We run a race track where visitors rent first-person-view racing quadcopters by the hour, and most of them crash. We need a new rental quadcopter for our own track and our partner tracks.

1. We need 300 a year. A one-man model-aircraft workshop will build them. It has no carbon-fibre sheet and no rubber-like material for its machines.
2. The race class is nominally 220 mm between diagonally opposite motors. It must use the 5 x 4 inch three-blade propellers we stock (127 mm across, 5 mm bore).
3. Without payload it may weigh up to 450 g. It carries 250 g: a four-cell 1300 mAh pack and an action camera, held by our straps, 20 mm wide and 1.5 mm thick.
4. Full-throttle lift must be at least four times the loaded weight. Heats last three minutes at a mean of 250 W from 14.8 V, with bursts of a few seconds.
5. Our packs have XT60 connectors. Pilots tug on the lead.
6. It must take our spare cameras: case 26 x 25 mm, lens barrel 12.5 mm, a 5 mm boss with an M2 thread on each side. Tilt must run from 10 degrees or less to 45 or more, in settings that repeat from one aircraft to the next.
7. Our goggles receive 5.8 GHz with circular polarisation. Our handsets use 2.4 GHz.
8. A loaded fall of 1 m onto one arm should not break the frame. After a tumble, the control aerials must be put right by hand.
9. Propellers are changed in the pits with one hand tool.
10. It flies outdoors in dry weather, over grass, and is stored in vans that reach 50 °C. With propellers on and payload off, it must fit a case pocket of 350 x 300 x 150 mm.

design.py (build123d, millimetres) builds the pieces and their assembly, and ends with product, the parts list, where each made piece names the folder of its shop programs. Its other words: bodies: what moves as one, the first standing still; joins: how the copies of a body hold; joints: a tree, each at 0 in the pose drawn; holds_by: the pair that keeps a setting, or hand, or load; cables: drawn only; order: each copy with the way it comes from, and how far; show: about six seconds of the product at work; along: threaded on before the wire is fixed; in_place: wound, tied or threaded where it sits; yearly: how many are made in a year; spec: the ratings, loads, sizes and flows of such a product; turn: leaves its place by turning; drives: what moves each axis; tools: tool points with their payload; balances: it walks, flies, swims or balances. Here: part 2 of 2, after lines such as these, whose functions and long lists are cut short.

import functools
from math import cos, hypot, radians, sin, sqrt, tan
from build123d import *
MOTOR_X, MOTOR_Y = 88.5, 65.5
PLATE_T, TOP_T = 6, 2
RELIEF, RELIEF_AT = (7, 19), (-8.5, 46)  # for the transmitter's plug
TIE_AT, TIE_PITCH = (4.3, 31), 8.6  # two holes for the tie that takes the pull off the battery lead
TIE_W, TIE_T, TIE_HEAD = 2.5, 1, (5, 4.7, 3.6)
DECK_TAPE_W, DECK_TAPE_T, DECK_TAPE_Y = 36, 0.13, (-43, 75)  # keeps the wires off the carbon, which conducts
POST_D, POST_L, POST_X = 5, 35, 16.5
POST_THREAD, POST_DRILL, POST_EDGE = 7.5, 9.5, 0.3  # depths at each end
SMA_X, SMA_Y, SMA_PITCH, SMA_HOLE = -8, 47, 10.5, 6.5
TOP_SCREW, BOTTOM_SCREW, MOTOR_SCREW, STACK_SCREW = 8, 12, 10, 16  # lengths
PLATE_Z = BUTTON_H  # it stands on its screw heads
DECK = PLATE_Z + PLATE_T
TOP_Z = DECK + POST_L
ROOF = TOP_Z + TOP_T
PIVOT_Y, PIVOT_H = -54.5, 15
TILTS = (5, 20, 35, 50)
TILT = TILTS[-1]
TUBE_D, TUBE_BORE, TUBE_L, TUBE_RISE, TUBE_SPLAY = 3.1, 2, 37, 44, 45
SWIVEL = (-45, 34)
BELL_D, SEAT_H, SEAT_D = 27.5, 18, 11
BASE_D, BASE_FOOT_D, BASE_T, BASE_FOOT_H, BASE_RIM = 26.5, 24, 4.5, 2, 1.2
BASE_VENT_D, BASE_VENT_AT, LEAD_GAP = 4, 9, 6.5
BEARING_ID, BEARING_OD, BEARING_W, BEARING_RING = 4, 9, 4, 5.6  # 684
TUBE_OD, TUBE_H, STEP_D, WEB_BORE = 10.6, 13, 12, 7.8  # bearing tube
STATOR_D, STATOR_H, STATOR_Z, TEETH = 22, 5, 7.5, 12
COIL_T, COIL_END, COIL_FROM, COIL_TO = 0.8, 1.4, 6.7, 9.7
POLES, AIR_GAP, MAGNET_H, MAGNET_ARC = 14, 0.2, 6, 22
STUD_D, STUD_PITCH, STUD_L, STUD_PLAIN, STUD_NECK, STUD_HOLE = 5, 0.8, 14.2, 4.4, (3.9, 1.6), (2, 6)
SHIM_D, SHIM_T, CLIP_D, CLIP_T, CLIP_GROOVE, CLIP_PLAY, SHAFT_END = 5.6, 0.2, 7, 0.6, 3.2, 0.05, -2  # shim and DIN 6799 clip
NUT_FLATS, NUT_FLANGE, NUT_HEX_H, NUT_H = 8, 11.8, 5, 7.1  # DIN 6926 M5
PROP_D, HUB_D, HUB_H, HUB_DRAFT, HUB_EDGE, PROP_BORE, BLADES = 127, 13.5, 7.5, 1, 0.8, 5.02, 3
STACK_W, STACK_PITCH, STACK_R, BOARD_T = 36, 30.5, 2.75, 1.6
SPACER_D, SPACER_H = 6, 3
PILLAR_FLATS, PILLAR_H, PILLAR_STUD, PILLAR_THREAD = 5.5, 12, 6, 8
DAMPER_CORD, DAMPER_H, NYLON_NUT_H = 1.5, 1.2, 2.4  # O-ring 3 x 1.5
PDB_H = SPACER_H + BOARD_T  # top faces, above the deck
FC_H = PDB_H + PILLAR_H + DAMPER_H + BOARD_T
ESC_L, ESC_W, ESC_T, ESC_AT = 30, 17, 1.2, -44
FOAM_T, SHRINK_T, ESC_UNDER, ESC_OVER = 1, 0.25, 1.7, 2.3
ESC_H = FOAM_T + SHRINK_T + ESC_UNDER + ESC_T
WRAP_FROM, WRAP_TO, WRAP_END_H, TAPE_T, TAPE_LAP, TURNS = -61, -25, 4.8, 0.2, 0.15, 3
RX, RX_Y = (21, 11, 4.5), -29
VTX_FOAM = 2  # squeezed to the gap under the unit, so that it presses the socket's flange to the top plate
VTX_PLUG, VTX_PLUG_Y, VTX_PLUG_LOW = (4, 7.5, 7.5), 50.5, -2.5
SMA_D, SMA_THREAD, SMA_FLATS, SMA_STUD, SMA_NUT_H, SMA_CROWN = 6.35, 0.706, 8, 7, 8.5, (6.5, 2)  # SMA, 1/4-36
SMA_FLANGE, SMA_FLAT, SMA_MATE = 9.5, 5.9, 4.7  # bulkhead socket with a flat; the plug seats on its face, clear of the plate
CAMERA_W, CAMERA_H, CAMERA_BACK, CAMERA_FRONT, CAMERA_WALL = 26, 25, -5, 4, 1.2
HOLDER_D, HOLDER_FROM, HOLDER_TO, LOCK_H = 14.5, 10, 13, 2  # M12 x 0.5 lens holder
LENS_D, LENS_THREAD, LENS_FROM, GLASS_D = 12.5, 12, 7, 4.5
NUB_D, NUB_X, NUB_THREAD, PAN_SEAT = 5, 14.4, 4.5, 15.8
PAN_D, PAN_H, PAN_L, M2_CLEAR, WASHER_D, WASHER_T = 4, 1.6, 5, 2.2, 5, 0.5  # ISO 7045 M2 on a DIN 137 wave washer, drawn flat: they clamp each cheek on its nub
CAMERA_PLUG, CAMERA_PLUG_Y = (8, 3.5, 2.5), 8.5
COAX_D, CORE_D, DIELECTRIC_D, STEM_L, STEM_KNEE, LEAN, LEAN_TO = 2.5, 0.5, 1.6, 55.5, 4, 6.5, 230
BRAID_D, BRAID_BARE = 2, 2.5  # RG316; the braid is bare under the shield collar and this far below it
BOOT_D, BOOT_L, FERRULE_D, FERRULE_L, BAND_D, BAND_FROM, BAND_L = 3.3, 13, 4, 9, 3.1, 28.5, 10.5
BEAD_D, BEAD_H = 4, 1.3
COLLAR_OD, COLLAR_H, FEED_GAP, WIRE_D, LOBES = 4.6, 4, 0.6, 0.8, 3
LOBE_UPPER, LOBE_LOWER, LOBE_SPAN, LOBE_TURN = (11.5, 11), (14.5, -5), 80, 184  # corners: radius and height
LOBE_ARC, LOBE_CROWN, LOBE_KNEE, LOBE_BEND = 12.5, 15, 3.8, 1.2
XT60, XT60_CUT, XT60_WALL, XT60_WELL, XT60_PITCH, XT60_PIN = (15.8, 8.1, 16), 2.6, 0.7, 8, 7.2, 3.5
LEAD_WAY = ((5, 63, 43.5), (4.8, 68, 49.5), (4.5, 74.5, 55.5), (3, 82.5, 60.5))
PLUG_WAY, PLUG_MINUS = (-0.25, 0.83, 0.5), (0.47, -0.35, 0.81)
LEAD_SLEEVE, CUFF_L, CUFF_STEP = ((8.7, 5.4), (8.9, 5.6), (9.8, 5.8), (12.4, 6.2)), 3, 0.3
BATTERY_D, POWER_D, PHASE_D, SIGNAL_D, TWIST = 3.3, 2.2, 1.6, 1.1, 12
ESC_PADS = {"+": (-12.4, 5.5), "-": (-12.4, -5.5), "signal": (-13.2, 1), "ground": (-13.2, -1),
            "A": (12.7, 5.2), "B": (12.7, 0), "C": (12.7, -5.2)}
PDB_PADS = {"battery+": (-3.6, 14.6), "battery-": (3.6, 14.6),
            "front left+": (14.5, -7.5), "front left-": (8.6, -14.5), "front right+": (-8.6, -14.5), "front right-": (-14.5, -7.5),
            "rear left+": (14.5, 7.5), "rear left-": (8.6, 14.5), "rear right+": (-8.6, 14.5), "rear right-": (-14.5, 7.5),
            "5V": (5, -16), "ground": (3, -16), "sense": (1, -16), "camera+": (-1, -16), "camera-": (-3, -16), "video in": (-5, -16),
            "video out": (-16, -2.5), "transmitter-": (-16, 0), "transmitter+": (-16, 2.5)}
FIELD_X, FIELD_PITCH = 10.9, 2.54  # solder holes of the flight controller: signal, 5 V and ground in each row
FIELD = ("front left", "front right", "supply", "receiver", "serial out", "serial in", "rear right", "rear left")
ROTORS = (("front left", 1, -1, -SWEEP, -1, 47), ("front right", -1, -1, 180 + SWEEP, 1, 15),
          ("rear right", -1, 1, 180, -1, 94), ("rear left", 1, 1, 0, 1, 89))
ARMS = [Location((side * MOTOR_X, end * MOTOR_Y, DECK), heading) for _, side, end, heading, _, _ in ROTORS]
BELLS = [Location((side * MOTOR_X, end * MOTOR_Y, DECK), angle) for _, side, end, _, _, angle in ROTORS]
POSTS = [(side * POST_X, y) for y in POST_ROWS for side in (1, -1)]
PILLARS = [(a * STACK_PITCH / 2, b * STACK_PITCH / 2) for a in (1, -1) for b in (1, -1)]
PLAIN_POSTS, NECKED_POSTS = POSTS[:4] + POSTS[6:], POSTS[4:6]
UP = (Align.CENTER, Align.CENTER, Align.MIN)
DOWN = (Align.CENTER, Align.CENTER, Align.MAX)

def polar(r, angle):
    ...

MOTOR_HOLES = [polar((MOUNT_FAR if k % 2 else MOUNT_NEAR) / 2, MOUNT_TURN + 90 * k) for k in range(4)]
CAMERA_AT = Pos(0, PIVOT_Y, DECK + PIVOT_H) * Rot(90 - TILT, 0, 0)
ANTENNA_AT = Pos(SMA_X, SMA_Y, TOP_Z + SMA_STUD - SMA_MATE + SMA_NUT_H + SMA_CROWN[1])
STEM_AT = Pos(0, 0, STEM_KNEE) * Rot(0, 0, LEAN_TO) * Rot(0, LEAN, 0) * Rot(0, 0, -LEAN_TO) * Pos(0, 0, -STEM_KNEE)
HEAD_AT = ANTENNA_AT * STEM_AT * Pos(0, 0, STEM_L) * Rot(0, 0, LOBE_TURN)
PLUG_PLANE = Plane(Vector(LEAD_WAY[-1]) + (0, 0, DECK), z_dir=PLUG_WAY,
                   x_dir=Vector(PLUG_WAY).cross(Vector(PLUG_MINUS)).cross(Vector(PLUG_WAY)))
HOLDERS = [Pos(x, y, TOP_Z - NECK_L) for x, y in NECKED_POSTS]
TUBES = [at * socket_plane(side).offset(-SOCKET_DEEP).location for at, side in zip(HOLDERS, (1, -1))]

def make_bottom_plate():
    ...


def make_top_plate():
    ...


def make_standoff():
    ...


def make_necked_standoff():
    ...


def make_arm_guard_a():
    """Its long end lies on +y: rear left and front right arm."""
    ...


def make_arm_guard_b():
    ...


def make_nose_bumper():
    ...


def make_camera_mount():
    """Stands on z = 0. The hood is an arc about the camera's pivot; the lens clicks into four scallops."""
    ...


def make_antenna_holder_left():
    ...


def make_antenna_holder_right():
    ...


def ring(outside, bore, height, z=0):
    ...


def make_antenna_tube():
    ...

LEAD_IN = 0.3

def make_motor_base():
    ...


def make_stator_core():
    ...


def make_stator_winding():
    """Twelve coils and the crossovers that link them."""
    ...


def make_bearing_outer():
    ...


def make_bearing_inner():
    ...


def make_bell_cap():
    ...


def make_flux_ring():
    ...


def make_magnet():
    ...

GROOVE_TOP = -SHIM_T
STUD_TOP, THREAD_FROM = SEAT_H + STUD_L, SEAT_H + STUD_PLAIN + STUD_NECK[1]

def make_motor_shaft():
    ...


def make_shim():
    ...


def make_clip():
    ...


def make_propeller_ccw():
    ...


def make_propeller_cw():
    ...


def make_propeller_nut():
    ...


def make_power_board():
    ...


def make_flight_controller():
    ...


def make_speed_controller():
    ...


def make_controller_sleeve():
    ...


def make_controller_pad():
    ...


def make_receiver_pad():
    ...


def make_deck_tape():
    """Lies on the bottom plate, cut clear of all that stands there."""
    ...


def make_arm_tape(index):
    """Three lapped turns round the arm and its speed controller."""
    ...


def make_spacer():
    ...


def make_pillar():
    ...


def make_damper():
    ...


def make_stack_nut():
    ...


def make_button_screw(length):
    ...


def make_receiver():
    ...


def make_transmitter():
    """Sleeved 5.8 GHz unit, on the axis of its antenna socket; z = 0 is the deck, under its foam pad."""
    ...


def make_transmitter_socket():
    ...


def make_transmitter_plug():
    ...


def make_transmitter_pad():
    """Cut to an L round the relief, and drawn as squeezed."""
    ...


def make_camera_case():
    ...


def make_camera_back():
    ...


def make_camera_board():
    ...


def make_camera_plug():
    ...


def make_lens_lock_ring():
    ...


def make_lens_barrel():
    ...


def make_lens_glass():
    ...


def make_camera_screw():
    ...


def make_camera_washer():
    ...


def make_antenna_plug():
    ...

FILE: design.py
def along_stem(d, start, end):
    """A round of that diameter on the antenna's stem, which leans from its knee."""
    with BuildPart() as stem:
        with BuildLine() as way:
            FilletPolyline((0, 0, start), (0, 0, STEM_KNEE), (STEM_AT * Pos(0, 0, end)).position, radius=10 * STEM_KNEE)
        with BuildSketch(Plane.XY.offset(start)):
            Circle(d / 2)
        sweep(path=way.line)
    return stem.part


def make_antenna_stem():
    """Coaxial cable, stripped to its braid for the shield collar, to its dielectric at the feed gap and to its core above."""
    bare = COLLAR_H + BRAID_BARE
    jacket = along_stem(COAX_D, 0, STEM_L - FEED_GAP / 2 - bare)
    with BuildPart() as stem:
        add(jacket)
        with Locations(STEM_AT * Pos(0, 0, STEM_L - FEED_GAP / 2)):
            Cylinder(BRAID_D / 2, bare + 1, align=DOWN)
            Cylinder(DIELECTRIC_D / 2, FEED_GAP, align=UP)
            Cylinder(CORE_D / 2, FEED_GAP + COLLAR_H, align=UP)
    return stem.part


def make_antenna_boot():
    """It is thicker where it covers the plug's crimp ferrule."""
    lower, upper, inside = along_stem(FERRULE_D, 0, FERRULE_L), along_stem(BOOT_D, 0, BOOT_L), along_stem(COAX_D + 0.04, 0, BOOT_L + 1)
    with BuildPart() as boot:
        add([lower, upper])
        add(inside, mode=Mode.SUBTRACT)
    return boot.part


def make_antenna_band():
    return ring(BAND_D, COAX_D + 0.04, BAND_L)


WIRE_HOLE, WIRE_DEEP, WIRE_SEAT = WIRE_D + 0.05, 0.9, 1.5
COLLAR_BORES = {"shield": BRAID_D + 0.1, "core": CORE_D + 0.1}


def antenna_collar(bore):
    with BuildPart() as collar:
        add(ring(COLLAR_OD, bore, COLLAR_H))
        chamfer(collar.edges().filter_by(GeomType.CIRCLE).sort_by(SortBy.RADIUS)[-2:], LEAD_IN)
        with Locations(*[Plane((*polar(COLLAR_OD / 2, a), COLLAR_H / 2), z_dir=polar(1, a)) for a in range(0, 360, 360 // LOBES)]):
            Cylinder(WIRE_HOLE / 2, 2 * WIRE_SEAT, mode=Mode.SUBTRACT)
    return collar.part


def make_shield_collar():
    return antenna_collar(COLLAR_BORES["shield"])


def make_core_collar():
    return antenna_collar(COLLAR_BORES["core"])


def make_solder_bead():
    with BuildPart() as bead:
        with BuildSketch(Plane.XZ):
            with BuildLine():
                dome = TangentArc((0, BEAD_H), (BEAD_D / 2, 0), tangent=(1, 0))
                Polyline(dome @ 1, (0, 0), dome @ 0)
            make_face()
        revolve(axis=Axis.Z)
    return bead.part


def lobe_way():
    """Corners and bend radii of one lobe, from the core collar round to the shield collar; z = 0 is the feed gap."""
    level = (COLLAR_H + FEED_GAP) / 2
    upper, lower = Vector(LOBE_UPPER[0], 0, LOBE_UPPER[1]), Vector(*polar(LOBE_LOWER[0], LOBE_SPAN), LOBE_LOWER[1])
    chord = lower - upper
    crown = (upper + lower) / 2 + chord.cross(upper).cross(chord).normalized() * LOBE_CROWN
    root = COLLAR_OD / 2 - WIRE_DEEP
    corners = [Vector(root, 0, level), Vector(LOBE_KNEE, 0, level), upper, crown, lower,
               Vector(*polar(LOBE_KNEE, LOBE_SPAN), -level), Vector(*polar(root, LOBE_SPAN), -level)]
    return corners, [LOBE_BEND, LOBE_BEND, LOBE_ARC, LOBE_BEND, LOBE_BEND]


def make_antenna_lobe():
    corners, radii = lobe_way()
    with BuildPart() as lobe:
        with BuildLine() as way:
            for before, corner, after, radius in zip(corners, corners[1:], corners[2:], radii):
                into, out = (corner - before).normalized(), (after - corner).normalized()
                lead = radius * tan(radians(into.get_angle(out)) / 2)
                Line(bend @ 1 if way.edges() else corners[0], corner - into * lead)
                bend = TangentArc(corner - into * lead, corner + out * lead, tangent=into)
            Line(bend @ 1, corners[-1])
        with BuildSketch(Plane(corners[0], z_dir=(1, 0, 0))):
            Circle(WIRE_D / 2)
        sweep(path=way.line)
    return lobe.part


# ================================================================ battery lead
def make_battery_plug():
    """XT60 shell; its bevelled end, on +x, is the minus pole."""
    with BuildPart() as plug:
        with BuildSketch() as plan:
            Rectangle(*XT60[:2])
            chamfer(plan.vertices().group_by(Axis.X)[-1], XT60_CUT)
        extrude(amount=XT60[2])
        fillet(plug.edges().filter_by(Axis.Z), 0.5)
        with BuildSketch(Plane.XY.offset(XT60[2])):
            offset(plan.sketch, -XT60_WALL, kind=Kind.INTERSECTION)
        extrude(amount=-XT60_WELL, mode=Mode.SUBTRACT)
        with GridLocations(XT60_PITCH, 0, 2, 1):
            Hole(XT60_PIN / 2)
        with Locations(*[(0, side * XT60[1] / 2, 1.5) for side in (1, -1)]):  # finger grips
            Box(XT60[0] / 2, 0.8, XT60[2] / 3, align=UP, mode=Mode.SUBTRACT)
    return plug.part


def make_battery_pin():
    with BuildPart() as pin:
        Cylinder(XT60_PIN / 2, XT60[2] - 1, align=UP)
        fillet(pin.edges().group_by(Axis.Z)[-1], 0.6)
        with Locations((0, 0, XT60[2] - 1)):
            Hole(1, XT60_WELL - 2)
            for angle in (0, 90):
                Box(XT60_PIN, 0.4, XT60_WELL - 3, rotation=(0, 0, angle), align=DOWN, mode=Mode.SUBTRACT)
    return pin.part


def lead_planes():
    """Sections along the sleeved part of the battery lead; x points to the minus wire."""
    points = [Vector(p) + (0, 0, DECK) for p in LEAD_WAY]
    ways = [points[1] - points[0], points[2] - points[0], points[3] - points[1], Vector(PLUG_WAY)]
    return [Plane(p, z_dir=w, x_dir=w.cross(PLUG_PLANE.x_dir).cross(w)) for p, w in zip(points, ways)]


def make_lead_sleeve():
    """Its lower end is shrunk down to a cuff."""
    planes = [Plane(PLUG_PLANE.location.inverse() * plane.location) for plane in lead_planes()]
    with BuildPart() as sleeve:
        for wall, mode in ((0, Mode.ADD), (0.5, Mode.SUBTRACT)):
            for plane, (width, height) in zip([planes[0].offset(CUFF_L), *planes[1:]], LEAD_SLEEVE):
                with BuildSketch(plane):
                    SlotOverall(width - 2 * wall, height - 2 * wall)
            loft(mode=mode)
        with BuildSketch(planes[0]):
            for wall, mode in ((CUFF_STEP, Mode.ADD), (CUFF_STEP + 0.5, Mode.SUBTRACT)):
                SlotOverall(*[size - 2 * wall for size in LEAD_SLEEVE[0]], mode=mode)
        extrude(amount=CUFF_L + 0.5)
    return sleeve.part


def make_lead_tie():
    """Drawn closed round both battery wires and the plate's web between its two holes; z = 0 is the deck."""
    with BuildPart() as tie:
        with BuildSketch(Plane.XZ) as loop:
            with Locations((0, -PLATE_T)):
                Rectangle(2 * BATTERY_D, PLATE_T + DECK_TAPE_T + BATTERY_D, align=(Align.CENTER, Align.MIN))
            fillet(loop.vertices().group_by(Axis.Y)[-1], BATTERY_D / 2)
            inside = loop.sketch_local
            offset(amount=TIE_T)
            add(inside, mode=Mode.SUBTRACT)
        extrude(amount=TIE_W / 2, both=True)
        with Locations((0, 0, DECK_TAPE_T + BATTERY_D + TIE_T / 2)):
            Box(*TIE_HEAD, align=UP)
    return tie.part


# ================================================================ assembly
if __name__ == "__main__":
    standoff, pillar, spacer, damper, stack_nut = make_standoff(), make_pillar(), make_spacer(), make_damper(), make_stack_nut()
    top_screw, bottom_screw, motor_screw, stack_screw = map(make_button_screw, (TOP_SCREW, BOTTOM_SCREW, MOTOR_SCREW, STACK_SCREW))
    base, core, winding, outer, inner = make_motor_base(), make_stator_core(), make_stator_winding(), make_bearing_outer(), make_bearing_inner()
    cap, flux_ring, magnet, shaft, shim, clip = make_bell_cap(), make_flux_ring(), make_magnet(), make_motor_shaft(), make_shim(), make_clip()
    cw, ccw, nut = make_propeller_cw(), make_propeller_ccw(), make_propeller_nut()
    esc, esc_sleeve, esc_foam = make_speed_controller(), make_controller_sleeve(), make_controller_pad()
    guard_a, guard_b, tube, lobe = make_arm_guard_a(), make_arm_guard_b(), make_antenna_tube(), make_antenna_lobe()
    necked, camera_screw, washer, pin = make_necked_standoff(), make_camera_screw(), make_camera_washer(), make_battery_pin()
    from_below, vtx_at = Rot(180, 0, 0), Pos(SMA_X, SMA_Y, DECK)
    assembly = Compound(children=[
        Pos(0, 0, PLATE_Z) * make_bottom_plate(),  # Bottom plate-1
        Pos(0, 0, TOP_Z) * make_top_plate(),  # Top plate-1
        *[Pos(x, y, DECK) * standoff for x, y in PLAIN_POSTS],  # Standoff
        *[Pos(x, y, DECK) * necked for x, y in NECKED_POSTS],  # Necked standoff
        *[Pos(x, y, ROOF) * top_screw for x, y in POSTS],  # Top screw
        *[Pos(x, y, PLATE_Z) * from_below * bottom_screw for x, y in POSTS],  # Bottom screw
        Pos(0, 0, DECK) * make_nose_bumper(),  # Nose bumper-1
        *[arm * guard_a for arm in ARMS[1::2]],  # Arm guard A
        *[arm * guard_b for arm in ARMS[0::2]],  # Arm guard B
        Pos(0, 0, DECK) * make_camera_mount(),  # Camera mount-1
        HOLDERS[0] * make_antenna_holder_left(),  # Antenna holder left-1
        HOLDERS[1] * make_antenna_holder_right(),  # Antenna holder right-1
        *[at * tube for at in TUBES],  # Antenna tube
        *[arm * base for arm in ARMS],  # Motor base
        *[arm * core for arm in ARMS],  # Motor stator
        *[arm * winding for arm in ARMS],  # Motor winding
        *[arm * Pos(0, 0, z) * outer for arm in ARMS for z in (0, TUBE_H - BEARING_W)],  # Bearing outer ring
        *[arm * Pos(0, 0, z) * inner for arm in ARMS for z in (0, TUBE_H - BEARING_W)],  # Bearing inner ring
        *[arm * Pos(x, y, -PLATE_T) * from_below * motor_screw for arm in ARMS for x, y in MOTOR_HOLES],  # Motor screw, thread lock
        *[bell * cap for bell in BELLS],  # Bell cap
        *[bell * flux_ring for bell in BELLS],  # Rotor flux ring
        *[bell * Rot(0, 0, k * 360 / POLES) * magnet for bell in BELLS for k in range(POLES)],  # Rotor magnet
        *[bell * shaft for bell in BELLS],  # Motor shaft
        *[bell * Pos(0, 0, -SHIM_T) * shim for bell in BELLS],  # Shaft shim
        *[arm * Pos(0, 0, GROOVE_TOP - CLIP_T) * clip for arm in ARMS],  # Shaft clip
        *[bell * Pos(0, 0, SEAT_H) * cw for bell in BELLS[0::2]],  # Propeller CW
        *[bell * Pos(0, 0, SEAT_H) * ccw for bell in BELLS[1::2]],  # Propeller CCW
        *[bell * Pos(0, 0, SEAT_H + HUB_H) * nut for bell in BELLS],  # Propeller nut
        *[arm * Pos(ESC_AT, 0, ESC_H - ESC_T) * esc for arm in ARMS],  # Speed controller
        *[arm * Pos(ESC_AT, 0, 0) * esc_sleeve for arm in ARMS],  # Controller sleeve
        *[arm * Pos(ESC_AT, 0, 0) * esc_foam for arm in ARMS],  # Controller pad
        ARMS[0] * make_arm_tape(0),  # Arm tape front left-1
        ARMS[1] * make_arm_tape(1),  # Arm tape front right-1
        ARMS[2] * make_arm_tape(2),  # Arm tape rear right-1
        ARMS[3] * make_arm_tape(3),  # Arm tape rear left-1
        Pos(0, 0, DECK) * make_deck_tape(),  # Deck tape-1
        *[Pos(x, y, PLATE_Z) * from_below * stack_screw for x, y in PILLARS],  # Stack screw
        *[Pos(x, y, DECK) * spacer for x, y in PILLARS],  # Stack spacer
        Pos(0, 0, DECK + SPACER_H) * make_power_board(),  # Power board-1
        *[Pos(x, y, DECK + PDB_H) * Rot(0, 0, 30) * pillar for x, y in PILLARS],  # Stack pillar
        *[Pos(x, y, DECK + PDB_H + PILLAR_H + DAMPER_H / 2) * damper for x, y in PILLARS],  # Damper ring
        Pos(0, 0, DECK + FC_H - BOARD_T) * make_flight_controller(),  # Flight controller-1
        *[Pos(x, y, DECK + FC_H) * Rot(0, 0, 30) * stack_nut for x, y in PILLARS],  # Stack nut
        Pos(0, RX_Y, DECK) * make_receiver_pad(),  # Receiver pad-1
        Pos(0, RX_Y, DECK + FOAM_T) * make_receiver(),  # Receiver-1
        vtx_at * make_transmitter(),  # Video transmitter-1
        vtx_at * make_transmitter_socket(),  # Transmitter socket-1
        vtx_at * make_transmitter_plug(),  # Transmitter plug-1
        Pos(0, 0, DECK) * make_transmitter_pad(),  # Transmitter pad-1
        CAMERA_AT * make_camera_case(),  # Camera case-1
        CAMERA_AT * make_camera_back(),  # Camera back-1
        CAMERA_AT * make_camera_board(),  # Camera sensor board-1
        CAMERA_AT * make_camera_plug(),  # Camera plug-1
        CAMERA_AT * make_lens_lock_ring(),  # Lens lock ring-1
        CAMERA_AT * make_lens_barrel(),  # Lens barrel-1
        CAMERA_AT * make_lens_glass(),  # Lens glass-1
        *[CAMERA_AT * Pos(side * PAN_SEAT, 0, 0) * Rot(0, side * 90, 0) * washer for side in (1, -1)],  # Camera washer
        *[CAMERA_AT * Pos(side * (PAN_SEAT + WASHER_T), 0, 0) * Rot(0, side * 90, 0) * camera_screw for side in (1, -1)],  # Camera screw
        ANTENNA_AT * make_antenna_plug(),  # Antenna plug-1
        ANTENNA_AT * make_antenna_stem(),  # Antenna stem-1
        ANTENNA_AT * make_antenna_boot(),  # Antenna boot-1
        ANTENNA_AT * STEM_AT * Pos(0, 0, BAND_FROM) * make_antenna_band(),  # Antenna band-1
        HEAD_AT * Rot(0, 0, LOBE_SPAN) * Pos(0, 0, -FEED_GAP / 2 - COLLAR_H) * make_shield_collar(),  # Shield collar-1
        HEAD_AT * Pos(0, 0, FEED_GAP / 2) * make_core_collar(),  # Core collar-1
        HEAD_AT * Pos(0, 0, FEED_GAP / 2 + COLLAR_H) * make_solder_bead(),  # Solder bead-1
        *[HEAD_AT * Rot(0, 0, k * 360 / LOBES) * lobe for k in range(LOBES)],  # Antenna lobe
        PLUG_PLANE.location * make_battery_plug(),  # Battery plug-1
        *[PLUG_PLANE.location * Pos(side * XT60_PITCH / 2, 0, 0) * pin for side in (1, -1)],  # Battery plug pin
        PLUG_PLANE.location * make_lead_sleeve(),  # Battery lead sleeve-1
        Pos(*TIE_AT, DECK) * make_lead_tie(),  # Battery lead tie-1
    ])


# ================================================================ wiring
def deck(x, y, h):
    return Vector(x, y, DECK + h)


def on(place, x, y, z):
    return (place * Pos(x, y, z)).position


def toward(place, x, y, z):
    return on(place, x, y, z) - place.position


def smooth(points, first, last):
    """The curve that a wire takes through these points."""
    return Edge.make_spline(points, [Vector(first).normalized(), Vector(last).normalized()], scale=False)


def cable(d, colour, stations):
    return {"d": d, "finish": f"{colour} plastic",
            "through": [[body, [round(v, 2) for v in at], [round(v, 3) for v in way.normalized()]] for body, at, way in stations]}


def wire(d, colour, points, first=None, last=None, start="frame", end="frame"):
    curve = smooth(points, first or points[1] - points[0], last or points[-1] - points[-2])
    bodies = [start, *["frame"] * (len(points) - 2), end]
    return cable(d, colour, [(body, p, curve.tangent_at(p)) for body, p in zip(bodies, points)])


def twisted_pair(starts, points, ends, first, last):
    """A white and a black wire, twisted about the curve through the points, with a free tail at each end."""
    centre, pair = smooth(points, first, points[-1] - points[-2]), []
    steps = 4 * round(centre.length / TWIST)
    for colour, phase, start, end in zip(("white", "black"), (180, 0), starts, ends):
        coil = []
        for k in range(steps + 1):
            way = centre % (k / steps)
            side = Vector(0, 0, 1).cross(way).normalized()
            across, up = polar(SIGNAL_D / 2, phase + 90 * k)
            coil.append(centre @ (k / steps) + side * across + way.cross(side) * up)
        pair.append(wire(SIGNAL_D, colour, [start, *coil, end], first, last))
    return pair


def pdb_pad(name, d):
    return deck(*PDB_PADS[name], PDB_H + d / 2)


def fc_hole(row, column, h=FC_H):
    return deck(FIELD_X + column * FIELD_PITCH, (FIELD.index(row) - (len(FIELD) - 1) / 2) * FIELD_PITCH, h)


def esc_pad(arm, name, d, x=None):
    return on(arm, ESC_AT + ESC_PADS[name][0] if x is None else x, ESC_PADS[name][1], ESC_H + d / 2)


# ways between the speed controllers and the stack: x, y and height above the deck
POWER_WAYS = {"front left+": ((27, -21, 4), (22, -13, 5.6)), "front left-": ((22, -38, 3), (13.5, -36.8, 6), (9.3, -28.5, 8), (8.6, -21, 7)),
              "front right+": ((-22, -38, 3), (-13.5, -36.8, 6), (-9.3, -28.5, 8), (-8.6, -21, 7)), "front right-": ((-27, -21, 4), (-22, -13, 5.6)),
              "rear left+": ((17, 72.5, 3), (8, 67, 2), (6, 55, 1.5), (10, 39, 4.4), (10.3, 24, 9), (10, 13, 9)),
              "rear left-": ((18, 56, 2.5), (12.5, 45, 1.4), (10.8, 31, 1.9), (9.2, 22, 5.2)),
              "rear right+": ((-19, 56.5, 4), (-14, 46, 6), (-10.5, 32, 5), (-8.6, 22, 5.7)),
              "rear right-": ((-16, 72.5, 1.8), (-3, 69.5, 1.3), (1.8, 59, 1.3), (1.6, 44, 1.3), (0, 38, 1.8), (-3.5, 31, 5), (-7.5, 21, 9.5), (-10, 13, 9))}
SIGNAL_WAYS = {"front left": ((30, -33, 3.8), (23, -26.5, 4), (15.5, -24.5, 8.5), (8.5, -23, 16), (6.5, -19, 23), (9, -15, 25.5)),
               "front right": ((-30, -33, 3.8), (-23, -27, 4), (-15, -24.5, 9), (-8.5, -22.5, 17), (-3, -16.5, 24), (6, -10, 26)),
               "rear right": ((-23.5, 63.5, 4.6), (-20.5, 56, 7.8), (-17, 44, 10), (-11, 31, 16), (-6, 19, 23.5), (5, 9, 26)),
               "rear left": ((23, 63, 4.8), (18.5, 55, 7), (14, 43, 9.5), (9, 31, 15), (6.5, 22, 23), (9, 15.5, 25.5))}
CAMERA_LOOP = ((-0.5, -35.5, 15), (-1.5, -31.5, 21), (-2.5, -25, 20), (-3, -23.5, 12.5))  # slack for the whole tilt
DOWNWARD, UPWARD, FORWARD, REARWARD = (0, 0, -1), (0, 0, 1), (0, -1, 0), (0, 1, 0)


def arm_wiring(name, arm):
    inward, outward = toward(arm, -1, 0, 0), toward(arm, 1, 0, 0)
    wires = []
    for pole, colour in (("+", "red"), ("-", "black")):
        way = [esc_pad(arm, pole, POWER_D), esc_pad(arm, pole, POWER_D, WRAP_FROM), *[deck(*p) + (0, 0, DECK_TAPE_T) for p in POWER_WAYS[name + pole]], pdb_pad(name + pole, POWER_D)]
        wires.append(wire(POWER_D, colour, way, inward))
    wires += twisted_pair([esc_pad(arm, pad, SIGNAL_D) for pad in ("signal", "ground")],
                          [on(arm, WRAP_FROM - 1, 0, ESC_H + SIGNAL_D / 2), *[deck(*p) for p in SIGNAL_WAYS[name]]],
                          [fc_hole(name, 0), fc_hole(name, 2)], inward, DOWNWARD)
    for k, phase in enumerate("ABC"):
        y = (1 - k) * (PHASE_D + 0.1)
        way = [esc_pad(arm, phase, PHASE_D), on(arm, WRAP_TO, 2.4 * y, 3.4), on(arm, -BELL_D / 2 - 2, y, 1.6),
               on(arm, -BASE_VENT_AT - 1, y, 2.6), on(arm, -BASE_VENT_AT + 1.2, y, STATOR_Z - COIL_END - 0.4)]
        wires.append(wire(PHASE_D, "black", way, outward, toward(arm, 0.3, 0, 1)))
    return wires


def battery_lead():
    """From the power board down to the tie on the deck, then up through the rear window."""
    wires = []
    for side, pole, colour in ((-1, "+", "red"), (1, "-", "black")):
        pad, x = pdb_pad("battery" + pole, BATTERY_D), TIE_AT[0] + side * BATTERY_D / 2
        tied = [deck(x, TIE_AT[1] + end * TIE_W / 2, DECK_TAPE_T + BATTERY_D / 2) for end in (-1, 1)]
        heading = Vector(x - pad.X, TIE_AT[1] - PDB_PADS["battery+"][1]).normalized()
        sleeved = [plane.origin + plane.x_dir * side * (width - height) / 2 for plane, (width, height) in zip(lead_planes(), LEAD_SLEEVE)]
        way = [pad, pad + heading * 3, *tied, deck(x, 40, 6), deck(x + 0.2, 48, 22), deck(5 + 1.5 * side, 54.5 - side / 2, 35.5 + side / 2), *sleeved]
        wires.append(wire(BATTERY_D, colour, way, heading, PLUG_WAY))
    return wires


def small_wiring():
    wires = []
    for k, (pad, colour) in enumerate((("sense", "yellow"), ("ground", "black"), ("5V", "red"))):
        x, column = PDB_PADS[pad][0], (0, 2, 1)[k]
        end = fc_hole("supply", column, FC_H - BOARD_T)
        wires.append(wire(SIGNAL_D, colour, [pdb_pad(pad, SIGNAL_D), deck(x, -10, 8.5), deck((x + end.X) / 2 + 2, -5.5, 12.5 - 1.5 * (column == 2)), end], (0, 1, 0.3), UPWARD))
    for k, (pad, colour) in enumerate((("camera+", "red"), ("camera-", "black"), ("video in", "white"))):
        x = (1 - k) * 1.5
        socket = on(CAMERA_AT, x, CAMERA_PLUG_Y, CAMERA_BACK - CAMERA_PLUG[2])
        way = [socket, *[deck(x + dx, y, h) for dx, y, h in CAMERA_LOOP], deck(PDB_PADS[pad][0], -21.5, 6.2), pdb_pad(pad, SIGNAL_D)]
        wires.append(wire(SIGNAL_D, colour, way, toward(CAMERA_AT, 0, 0, -1), REARWARD, start="camera"))
    for k, (pad, colour) in enumerate((("transmitter+", "red"), ("transmitter-", "black"), ("video out", "yellow"))):
        x, y = RELIEF_AT[0] + (k - 1) * 1.2, PDB_PADS[pad][1]
        way = [deck(x, VTX_PLUG_Y - VTX_PLUG[1] / 2, -1), deck(x, 42, -0.6), deck(x + 0.6, 37, 2.6), deck(x + 0.6, 31, 9.5), deck(x, 17, 13.2), deck(x - 1, y + 4, 10), pdb_pad(pad, SIGNAL_D)]
        wires.append(wire(SIGNAL_D, colour, way, FORWARD, (-1, 0, -0.4)))
    for column, colour in enumerate(("white", "red", "black")):
        x, end = 1.5 * column + 1, fc_hole("receiver", column, FC_H - BOARD_T)
        way = [deck(x, RX_Y + RX[1] / 2, FOAM_T + 3), deck(x, -19, 8.5), deck(x - 0.5, -10, 14), deck(end.X - 4, -1.8, 13.9), end]
        wires.append(wire(SIGNAL_D, colour, way, (0, 1, 0.4), UPWARD))
    for side, at, holder in zip((1, -1), TUBES, ("left holder", "right holder")):
        way = [deck(side * 7, RX_Y, FOAM_T + RX[2]), deck(side * 7, RX_Y - 1, 19), deck(side * 6, -21, 29), deck(side * 5, -4, 28), deck(side * 7, 8, 23.5)]
        aerial = wire(0.8, "black", [*way, on(at, 0, 0, -6)], UPWARD, toward(at, 0, 0, 1), end=holder)
        aerial["through"] += cable(0.8, "black", [(holder, on(at, 0, 0, TUBE_L - 2), toward(at, 0, 0, 1))])["through"]
        wires.append(aerial)
    return wires


# ================================================================ product
def copies(piece, *numbers):
    return [f"{piece}-{n}" for n in numbers]


def each(piece, count, index=None):
    """All copies of a piece, or those of one arm where each arm has that many."""
    first = 0 if index is None else index * count
    return copies(piece, *range(first + 1, first + count + 1))


def made(folder, material, finish, **more):
    return {"folder": folder, "material": material, "finish": finish, **more}


def bought(name, material, finish, grams=None, **more):
    return {"bought": name, "material": material, "finish": finish, **({"grams": grams} if grams else {}), **more}


def thread(male, d, pitch, start, end):
    return {"male": male, "d": d, "pitch": pitch, "from": start, "to": end}


def put(names, way, travel):
    return {"put": [names] if isinstance(names, str) else names, "from": list(way), "travel": travel}


CARBON = "carbon fibre"
LAMINATE = "phenolic laminate"
FILAMENT = "PETG"
BLUE, ORANGE, BLACK = "#0a8fe0 plastic", "#ff6f1e plastic", "#1b1b1d plastic"
MOTOR = "brushless outrunner motor F40 2205, 2300 KV, shaft M5, 16.8 V 25 A"
PROPELLER = "three-blade propeller 5 x 4, bore 5"
CAMERA = "FPV camera 600 TVL, 26 mm case, 5 to 22 V 1 W"
LENS = "M12 lens 2.8 mm with lock ring"
TRANSMITTER = "video transmitter module 5.8 GHz 200 mW, 7 to 24 V 2.4 W, SMA socket"
PIGTAIL = "coaxial stem RG316 with SMA plug"
PLUG = "XT60 battery plug, male, 60 A"
FOAM_TAPE = "two-sided foam tape 1 mm"
MOTOR_SCREWS = "Motor screw, thread lock"
TAPES = [f"Arm tape {name}" for name, *_ in ROTORS]
PROPELLERS = ["Propeller CW-1", "Propeller CCW-1", "Propeller CW-2", "Propeller CCW-2"]
GUARDS = ["Arm guard B-1", "Arm guard A-1", "Arm guard B-2", "Arm guard A-2"]
CAMERA_BODY = ["Camera case-1", "Camera back-1", "Camera sensor board-1", "Camera plug-1"]
LENS_PARTS = ["Lens lock ring-1", "Lens barrel-1", "Lens glass-1"]
PIVOT = {"at": [0, PIVOT_Y, DECK + PIVOT_H], "axis": [-1, 0, 0]}
POST_THREADS = [thread(False, 3, 0.5, [0, 0, 0], [0, 0, POST_THREAD]), thread(False, 3, 0.5, [0, 0, POST_L], [0, 0, POST_L - POST_THREAD])]


def motor_bell(k):
    n = k + 1
    return [f"Bell cap-{n}", f"Rotor flux ring-{n}", f"Motor shaft-{n}", f"Shaft shim-{n}", f"Shaft clip-{n}", *each("Rotor magnet", POLES, k), *each("Bearing inner ring", 2, k)]


def arm_joins(k):
    n = k + 1
    return [[GUARDS[k], "Bottom plate-1", "glue"],
            [f"Controller sleeve-{n}", f"Speed controller-{n}", "glue"],
            [f"Controller pad-{n}", f"Controller sleeve-{n}", "glue"], [f"Controller pad-{n}", "Bottom plate-1", "glue"], [f"{TAPES[k]}-1", "Bottom plate-1", "glue"]]


def arm_steps(k):
    """On the bench the bare controller gets all seven leads, the motor's three among them; then the sleeve comes over the four free ones, and is shrunk."""
    n, inward = k + 1, toward(ARMS[k], -1, 0, 0)
    motor = [f"Motor base-{n}", f"Motor stator-{n}", f"Motor winding-{n}", *each("Bearing outer ring", 2, k), *motor_bell(k)]
    return [{"group": f"drive {n}", "steps": [{"put": motor}, put(f"Speed controller-{n}", UPWARD, 10), put(f"Controller sleeve-{n}", inward, ESC_L + 5)]},
            put(f"Controller pad-{n}", UPWARD, 10), put(f"@drive {n}", UPWARD, 10), put(each(MOTOR_SCREWS, 4, k), DOWNWARD, 12)]


product = {
    "name": "FPV racing quadcopter, 220 mm",
    "yearly": 300,
    "pieces": {
        "Bottom plate": made("bottom_plate", CARBON, "#2b2b2d plastic"),  # bought in ready cut, as the workshop has no carbon sheet
        "Top plate": made("top_plate", LAMINATE, "#2b2b2d plastic"),
        "Standoff": bought(f"round standoff M3 x {POST_L}, outside {POST_D}, tapped at both ends, aluminium", "aluminium", "black anodised", threads=POST_THREADS),
        "Necked standoff": made("necked_standoff", "aluminium 6061-T6", "black anodised", threads=POST_THREADS),
        "Top screw": {"bought": f"ISO7380 M3x{TOP_SCREW}", "finish": "stainless steel"},
        "Bottom screw": {"bought": f"ISO7380 M3x{BOTTOM_SCREW}", "finish": "stainless steel"},
        "Nose bumper": made("nose_bumper", FILAMENT, BLUE),
        "Arm guard A": made("arm_guard_a", FILAMENT, BLUE),
        "Arm guard B": made("arm_guard_b", FILAMENT, BLUE),
        "Camera mount": made("camera_mount", FILAMENT, BLUE),
        "Antenna holder left": made("antenna_holder_left", FILAMENT, BLUE),
        "Antenna holder right": made("antenna_holder_right", FILAMENT, BLUE),
        "Antenna tube": made("antenna_tube", "PP", "#ff6fd0 plastic"),
        "Motor base": bought(MOTOR, "aluminium", "black anodised", 4.9, threads=[thread(False, 3, 0.5, [x, y, 0], [x, y, BASE_T]) for x, y in MOTOR_HOLES]),
        "Motor stator": bought(MOTOR, "electrical steel", "#4d7a45 paint", 6.5),
        "Motor winding": bought(MOTOR, "copper", "copper", 4.5),
        "Bearing outer ring": bought(MOTOR, "steel", "steel"),
        "Bearing inner ring": bought(MOTOR, "steel", "steel"),
        "Bell cap": bought(MOTOR, "aluminium", "black anodised", 2.5),
        "Rotor flux ring": bought(MOTOR, "steel", "blackened steel", 5.2),
        "Rotor magnet": bought(MOTOR, "neodymium", "nickel", 0.32),
        "Motor shaft": bought(MOTOR, "stainless steel", "stainless steel", 4.3, threads=[thread(True, STUD_D, STUD_PITCH, [0, 0, THREAD_FROM], [0, 0, STUD_TOP])]),
        "Shaft shim": bought(MOTOR, "brass", "brass"),
        "Shaft clip": bought(MOTOR, "steel", "blackened steel"),
        MOTOR_SCREWS: {"bought": f"ISO7380 M3x{MOTOR_SCREW}", "finish": "blackened steel"},
        "Propeller CW": bought(PROPELLER + ", clockwise", "PC", ORANGE),
        "Propeller CCW": bought(PROPELLER + ", anticlockwise", "PC", ORANGE),
        "Propeller nut": bought("flanged nylon-insert lock nut M5, DIN 6926", "steel", "chrome", 1.9,
                                threads=[thread(False, STUD_D, STUD_PITCH, [0, 0, 0], [0, 0, NUT_H - 0.4])]),
        "Speed controller": made("speed_controller", "FR4", BLACK),
        "Controller sleeve": bought("heat-shrink sleeve 16 mm, 30 long", "polyolefin", BLACK, 0.4, flexible=True),
        "Controller pad": bought(FOAM_TAPE, "foam", BLACK),
        **{tape: bought("PVC insulating tape 19 mm, three turns", "PVC", "#1f1c1d plastic", flexible=True) for tape in TAPES},
        "Deck tape": bought(f"PVC insulating tape 50 mm, {DECK_TAPE_T} thick, cut to shape", "PVC", "#1f1c1d plastic", flexible=True),
        "Stack screw": bought(f"nylon button head screw M3 x {STACK_SCREW}", "PA6", BLACK, threads=[thread(True, 3, 0.5, [0, 0, 0], [0, 0, -STACK_SCREW])]),
        "Stack spacer": bought(f"round spacer M3 x {SPACER_H}, bore 3.2, outside 6, nylon", "PA6", BLACK),
        "Power board": made("power_board", "FR4", BLACK),
        "Stack pillar": bought("male-female hexagon standoff M3 x 12 + 6, 5.5 across flats, nylon", "PA6", BLACK,
                               threads=[thread(False, 3, 0.5, [0, 0, 0], [0, 0, PILLAR_THREAD]), thread(True, 3, 0.5, [0, 0, PILLAR_H], [0, 0, PILLAR_H + PILLAR_STUD])]),
        "Damper ring": {"bought": f"ORING 3x{DAMPER_CORD}"},

        "Flight controller": made("flight_controller", "FR4", BLACK),
        "Stack nut": bought("nylon hexagon nut M3", "PA6", BLACK, threads=[thread(False, 3, 0.5, [0, 0, 0], [0, 0, NYLON_NUT_H])]),
        "Receiver pad": bought(FOAM_TAPE + ", narrow", "foam", BLACK),
        "Receiver": bought("radio receiver module 2.4 GHz, S.Bus, 5 V 0.3 W, sleeved", "FR4", BLACK, 2.5),
        "Video transmitter": bought(TRANSMITTER, "FR4", "#2a62c0 plastic", 7),
        "Transmitter socket": bought(TRANSMITTER, "brass", "gold", 2, threads=[thread(True, SMA_D, SMA_THREAD, [0, 0, POST_L], [0, 0, POST_L + SMA_STUD])]),
        "Transmitter pad": bought(f"two-sided foam tape {VTX_FOAM} mm", "foam", BLACK),
        "Transmitter plug": bought(TRANSMITTER, "PA6", "white plastic", 0.2),
        "Camera case": bought(CAMERA, "ABS", BLACK, 3.5, threads=[thread(False, LENS_THREAD, 0.5, [0, 0, CAMERA_FRONT], [0, 0, HOLDER_TO]),
                              *[thread(False, 2, 0.4, [side * NUB_X, 0, 0], [side * (NUB_X - NUB_THREAD), 0, 0]) for side in (1, -1)]]),
        "Camera back": bought(CAMERA, "ABS", BLACK, 0.8),
        "Camera sensor board": bought(CAMERA, "FR4", "green plastic", 3),
        "Camera plug": bought(CAMERA, "PA6", "white plastic", 0.2),
        "Lens lock ring": bought(LENS, "aluminium", "black anodised", 0.3, threads=[thread(False, LENS_THREAD, 0.5, [0, 0, HOLDER_TO], [0, 0, HOLDER_TO + LOCK_H])]),
        "Lens barrel": bought(LENS, "aluminium", "black anodised", 3.3, threads=[thread(True, LENS_THREAD, 0.5, [0, 0, LENS_FROM], [0, 0, HOLDER_TO + LOCK_H + 0.5])]),
        "Lens glass": bought(LENS, "glass", "clear", 0.7),
        "Camera washer": {"bought": "DIN137 M2", "finish": "blackened steel"},
        "Camera screw": {"bought": f"ISO7045 M2x{PAN_L}", "finish": "blackened steel"},
        "Antenna plug": bought(PIGTAIL, "brass", "gold", 2.8, threads=[thread(False, SMA_D, SMA_THREAD, [0, 0, -SMA_CROWN[1] - SMA_NUT_H], [0, 0, SMA_MATE - SMA_CROWN[1] - SMA_NUT_H])]),
        "Antenna stem": bought(PIGTAIL, "copper", "#d9a08c plastic", 1),
        "Antenna boot": bought("heat-shrink sleeve 4.8 mm, 13 long", "polyolefin", BLACK, 0.1),
        "Antenna band": bought("heat-shrink sleeve 3.2 mm, 10 long", "polyolefin", BLACK, 0.05),
        "Shield collar": made("shield_collar", "brass C360", "brass"),
        "Core collar": made("core_collar", "brass C360", "brass"),
        "Solder bead": bought("lead-free solder", "tin", "nickel", 0.07),
        "Antenna lobe": made("antenna_lobe", "brass C260", "brass"),
        "Battery plug": bought(PLUG, "PA6", "#ffc83c plastic", 1.3),
        "Battery plug pin": bought(PLUG, "brass", "gold", 1),
        "Battery lead sleeve": bought("heat-shrink sleeve 12 mm, 28 long", "polyolefin", BLACK, 0.4, flexible=True),
        "Battery lead tie": bought("cable tie 2.5 x 100, nylon, 80 N", "PA66", BLACK, 0.3, flexible=True),
    },
    "bodies": {
        "frame": ["Bottom plate-1"],
        **{f"{name} bell": [*motor_bell(k), PROPELLERS[k], f"Propeller nut-{k + 1}"] for k, (name, *_) in enumerate(ROTORS)},
        "camera": [*CAMERA_BODY, *LENS_PARTS, *each("Camera washer", 2), *each("Camera screw", 2)],
        "left holder": ["Antenna holder left-1", "Antenna tube-1"],
        "right holder": ["Antenna holder right-1", "Antenna tube-2"],
    },
    "joins": [
        *[join for k in range(len(ROTORS)) for join in arm_joins(k)],
        ["Nose bumper-1", "Bottom plate-1", "glue"],
        ["Deck tape-1", "Bottom plate-1", "glue"],
        ["Antenna tube-1", "Antenna holder left-1", "press"], ["Antenna tube-2", "Antenna holder right-1", "press"],
        ["Receiver pad-1", "Bottom plate-1", "glue"], ["Receiver-1", "Receiver pad-1", "glue"],
        ["Transmitter pad-1", "Bottom plate-1", "glue"], ["Video transmitter-1", "Transmitter pad-1", "glue"],
        ["Battery lead tie-1", "Bottom plate-1", "tie"],
        ["Antenna boot-1", "Antenna stem-1", "glue"], ["Antenna band-1", "Antenna stem-1", "glue"],
        ["Shield collar-1", "Antenna stem-1", "solder"], ["Core collar-1", "Antenna stem-1", "solder"], ["Solder bead-1", "Core collar-1", "solder"],
        *[[lobe, collar, "solder"] for lobe in each("Antenna lobe", LOBES) for collar in ("Shield collar-1", "Core collar-1")],
        ["Battery lead sleeve-1", "Battery plug-1", "glue"],
    ],
    "joints": [
        *[{"name": f"{name} rotor", "type": "hinge", "on": "frame", "moves": f"{name} bell", "at": [side * MOTOR_X, end * MOTOR_Y, DECK + TUBE_H / 2], "axis": [0, 0, 1]}
          for name, side, end, *_ in ROTORS],
        # pushed by a finger, the lens clicks into four scallops; the side screws, eased for that, then clamp it
        {"name": "camera tilt", "type": "hinge", "on": "frame", "moves": "camera", **PIVOT, "range": [TILTS[0] - TILT, 0], "holds_by": ["Lens barrel-1", "Camera mount-1"]},
        *[{"name": f"{name} aerial", "type": "hinge", "on": "frame", "moves": f"{name} holder", "at": list(at.position), "axis": [0, 0, 1],
           "range": sorted(side * a for a in SWIVEL), "holds_by": [f"Antenna holder {name}-1", post]}
          for name, side, at, post in zip(("left", "right"), (1, -1), HOLDERS, each("Necked standoff", 2))],
    ],
    # 4.15 mN m an ampere: 14 A lasting, 24 A at peak, to which the flight controller's throttle limit is set.
    # Peak torque gives about 8 N a rotor at 20,000 rpm standing still; the rotors reach 25,000 rpm in fast flight, and hover near 9,000.
    "drives": [{"joint": f"{name} rotor", "by": [f"Motor stator-{k + 1}", f"Rotor flux ring-{k + 1}"], "rated": 0.058, "peak": 0.1, "speed": 150000}
               for k, (name, *_) in enumerate(ROTORS)],
    "tools": [{"on": "Top plate-1", "at": [0, 0, ROOF], "payload_kg": 0.25}],  # battery and action camera, strapped on by the pilot
    "balances": True,
    # Rails: battery 14.8 V (16.8 full), 56 A lasting and 96 A for seconds, from the XT60 plug by 14 AWG to the power board.
    #   There is no switch or fuse: the radio disarms the motors, and pulling the plug isolates all. A tie to the deck takes the pull on the lead.
    #   A 470 uF low-ESR capacitor on the power board damps the rail, and a clamp diode holds it under 30 V.
    #   Each motor: its own speed controller (20 A, 25 A for seconds), fed by 18 AWG from the power board, with three 20 AWG phase leads;
    #     it senses back-EMF, with no encoder or brake, has its way of turning set in firmware, and needs the propeller's wash to stay cool.
    #     Its own regulators give 9 V to the gate drivers and 3.3 V to the processor; pull-downs keep the bridges off in reset.
    #   5 V 0.6 A from the power board: flight controller (3.3 V on board for processor and gyro) and, through it, the receiver.
    #   12 V 0.5 A from the power board: camera and video transmitter; the video line passes between them over the power board.
    #   Signals: a twisted pair from the flight controller to each speed controller; S.Bus from the receiver; battery sense from the power board.
    "cables": [*battery_lead(), *[w for (name, *_), arm in zip(ROTORS, ARMS) for w in arm_wiring(name, arm)], *small_wiring()],
    "order": [
        {"put": ["Bottom plate-1"]},
        put(["Nose bumper-1", *GUARDS], DOWNWARD, 10),
        put("Deck tape-1", UPWARD, 10),
        *[step for k in range(len(ROTORS)) for step in arm_steps(k)],
        put(each("Stack screw", 4), DOWNWARD, 16), put(each("Stack spacer", 4), UPWARD, 12), put("Power board-1", UPWARD, 12),
        {"put": ["Battery lead tie-1"], "in_place": "tied"},
        put(each("Stack pillar", 4), UPWARD, 10), put(each("Damper ring", 4), UPWARD, 10), put("Flight controller-1", UPWARD, 10), put(each("Stack nut", 4), UPWARD, 8),
        put("Receiver pad-1", UPWARD, 10), put("Receiver-1", UPWARD, 10),
        put([*each("Standoff", 6), *each("Necked standoff", 2)], UPWARD, 10), put(each("Bottom screw", 8), DOWNWARD, 12),
        # the lens is focused and locked in the open; the whole camera slides in from the rear through the lowest scallop, and is then clicked up
        {"group": "camera body", "steps": [{"put": CAMERA_BODY}, put(LENS_PARTS, toward(CAMERA_AT, 0, 0, 1), 10)]},
        {"group": "camera", "steps": [{"put": ["Camera mount-1"]},
                                      {**put("@camera body", (0, *polar(1, -TILTS[0])), 40), "turn": {**PIVOT, "angle": TILTS[0] - TILT}},
                                      *[put(f"Camera {piece}-{n}", (side, 0, 0), 10) for n, side in ((1, 1), (2, -1)) for piece in ("washer", "screw")]]},
        put("@camera", UPWARD, 40),
        put(["Antenna holder left-1", "Antenna holder right-1"], UPWARD, 15),
        put("Transmitter pad-1", UPWARD, 10), put(["Video transmitter-1", "Transmitter socket-1", "Transmitter plug-1"], UPWARD, 45),
        put("Top plate-1", UPWARD, 15), put(each("Top screw", 8), UPWARD, 10),
        # the lead is soldered to the power board first, and its plug passed through the rear window as the top plate goes on
        {"group": "battery lead", "steps": [{"put": ["Battery plug-1", *each("Battery plug pin", 2)]}, put("Battery lead sleeve-1", -Vector(PLUG_WAY), 10)]},
        put("@battery lead", UPWARD, 20),
        {"group": "antenna", "steps": [{"put": ["Antenna plug-1", "Antenna stem-1"]},
                                       {"put": ["Antenna boot-1"], "along": "Antenna stem-1"}, put("Antenna band-1", toward(HEAD_AT, 0, 0, 1), 35),
                                       *[put(collar, toward(HEAD_AT, 0, 0, 1), 15) for collar in ("Shield collar-1", "Core collar-1")],
                                       *[put(lobe, toward(HEAD_AT, *polar(1, k * 360 / LOBES + LOBE_SPAN / 2), 0), 10) for k, lobe in enumerate(each("Antenna lobe", LOBES))],
                                       {"put": ["Solder bead-1"], "in_place": "poured"}]},
        put("@antenna", UPWARD, 12),
        *[put(tube, toward(at, 0, 0, 1), 15) for tube, at in zip(each("Antenna tube", 2), TUBES)],
        {"put": [f"{tape}-1" for tape in TAPES], "in_place": "wound"},
        put(PROPELLERS, UPWARD, 18), put(each("Propeller nut", 4), UPWARD, 10),  # 0.6 N m over the lock's own drag
    ],
    "show": [
        {"move": {"camera tilt": TILTS[0] - TILT}, "seconds": 0.8},
        {"move": {"camera tilt": TILTS[2] - TILT, "left aerial": SWIVEL[0], "right aerial": -SWIVEL[0]}, "seconds": 0.7},
        {"move": {"left aerial": 0, "right aerial": 0, **{f"{name} rotor": 360 * way for name, _, _, _, way, _ in ROTORS}}, "seconds": 1},
        {"move": {f"{name} rotor": 3600 * way for name, _, _, _, way, _ in ROTORS}, "seconds": 3.5, "steady": True},
    ],
    "spec": {"grams": 445,
             "volts": 14.8, "watts": 250,  # mean of a flight
             "rpm": 25000, "use": "vehicle, outdoor",
             "loads": [{"on": f"Motor base-{k + 1}", "newtons": 8, "way": [0, 0, 1]} for k in range(len(ROTORS))]},
}
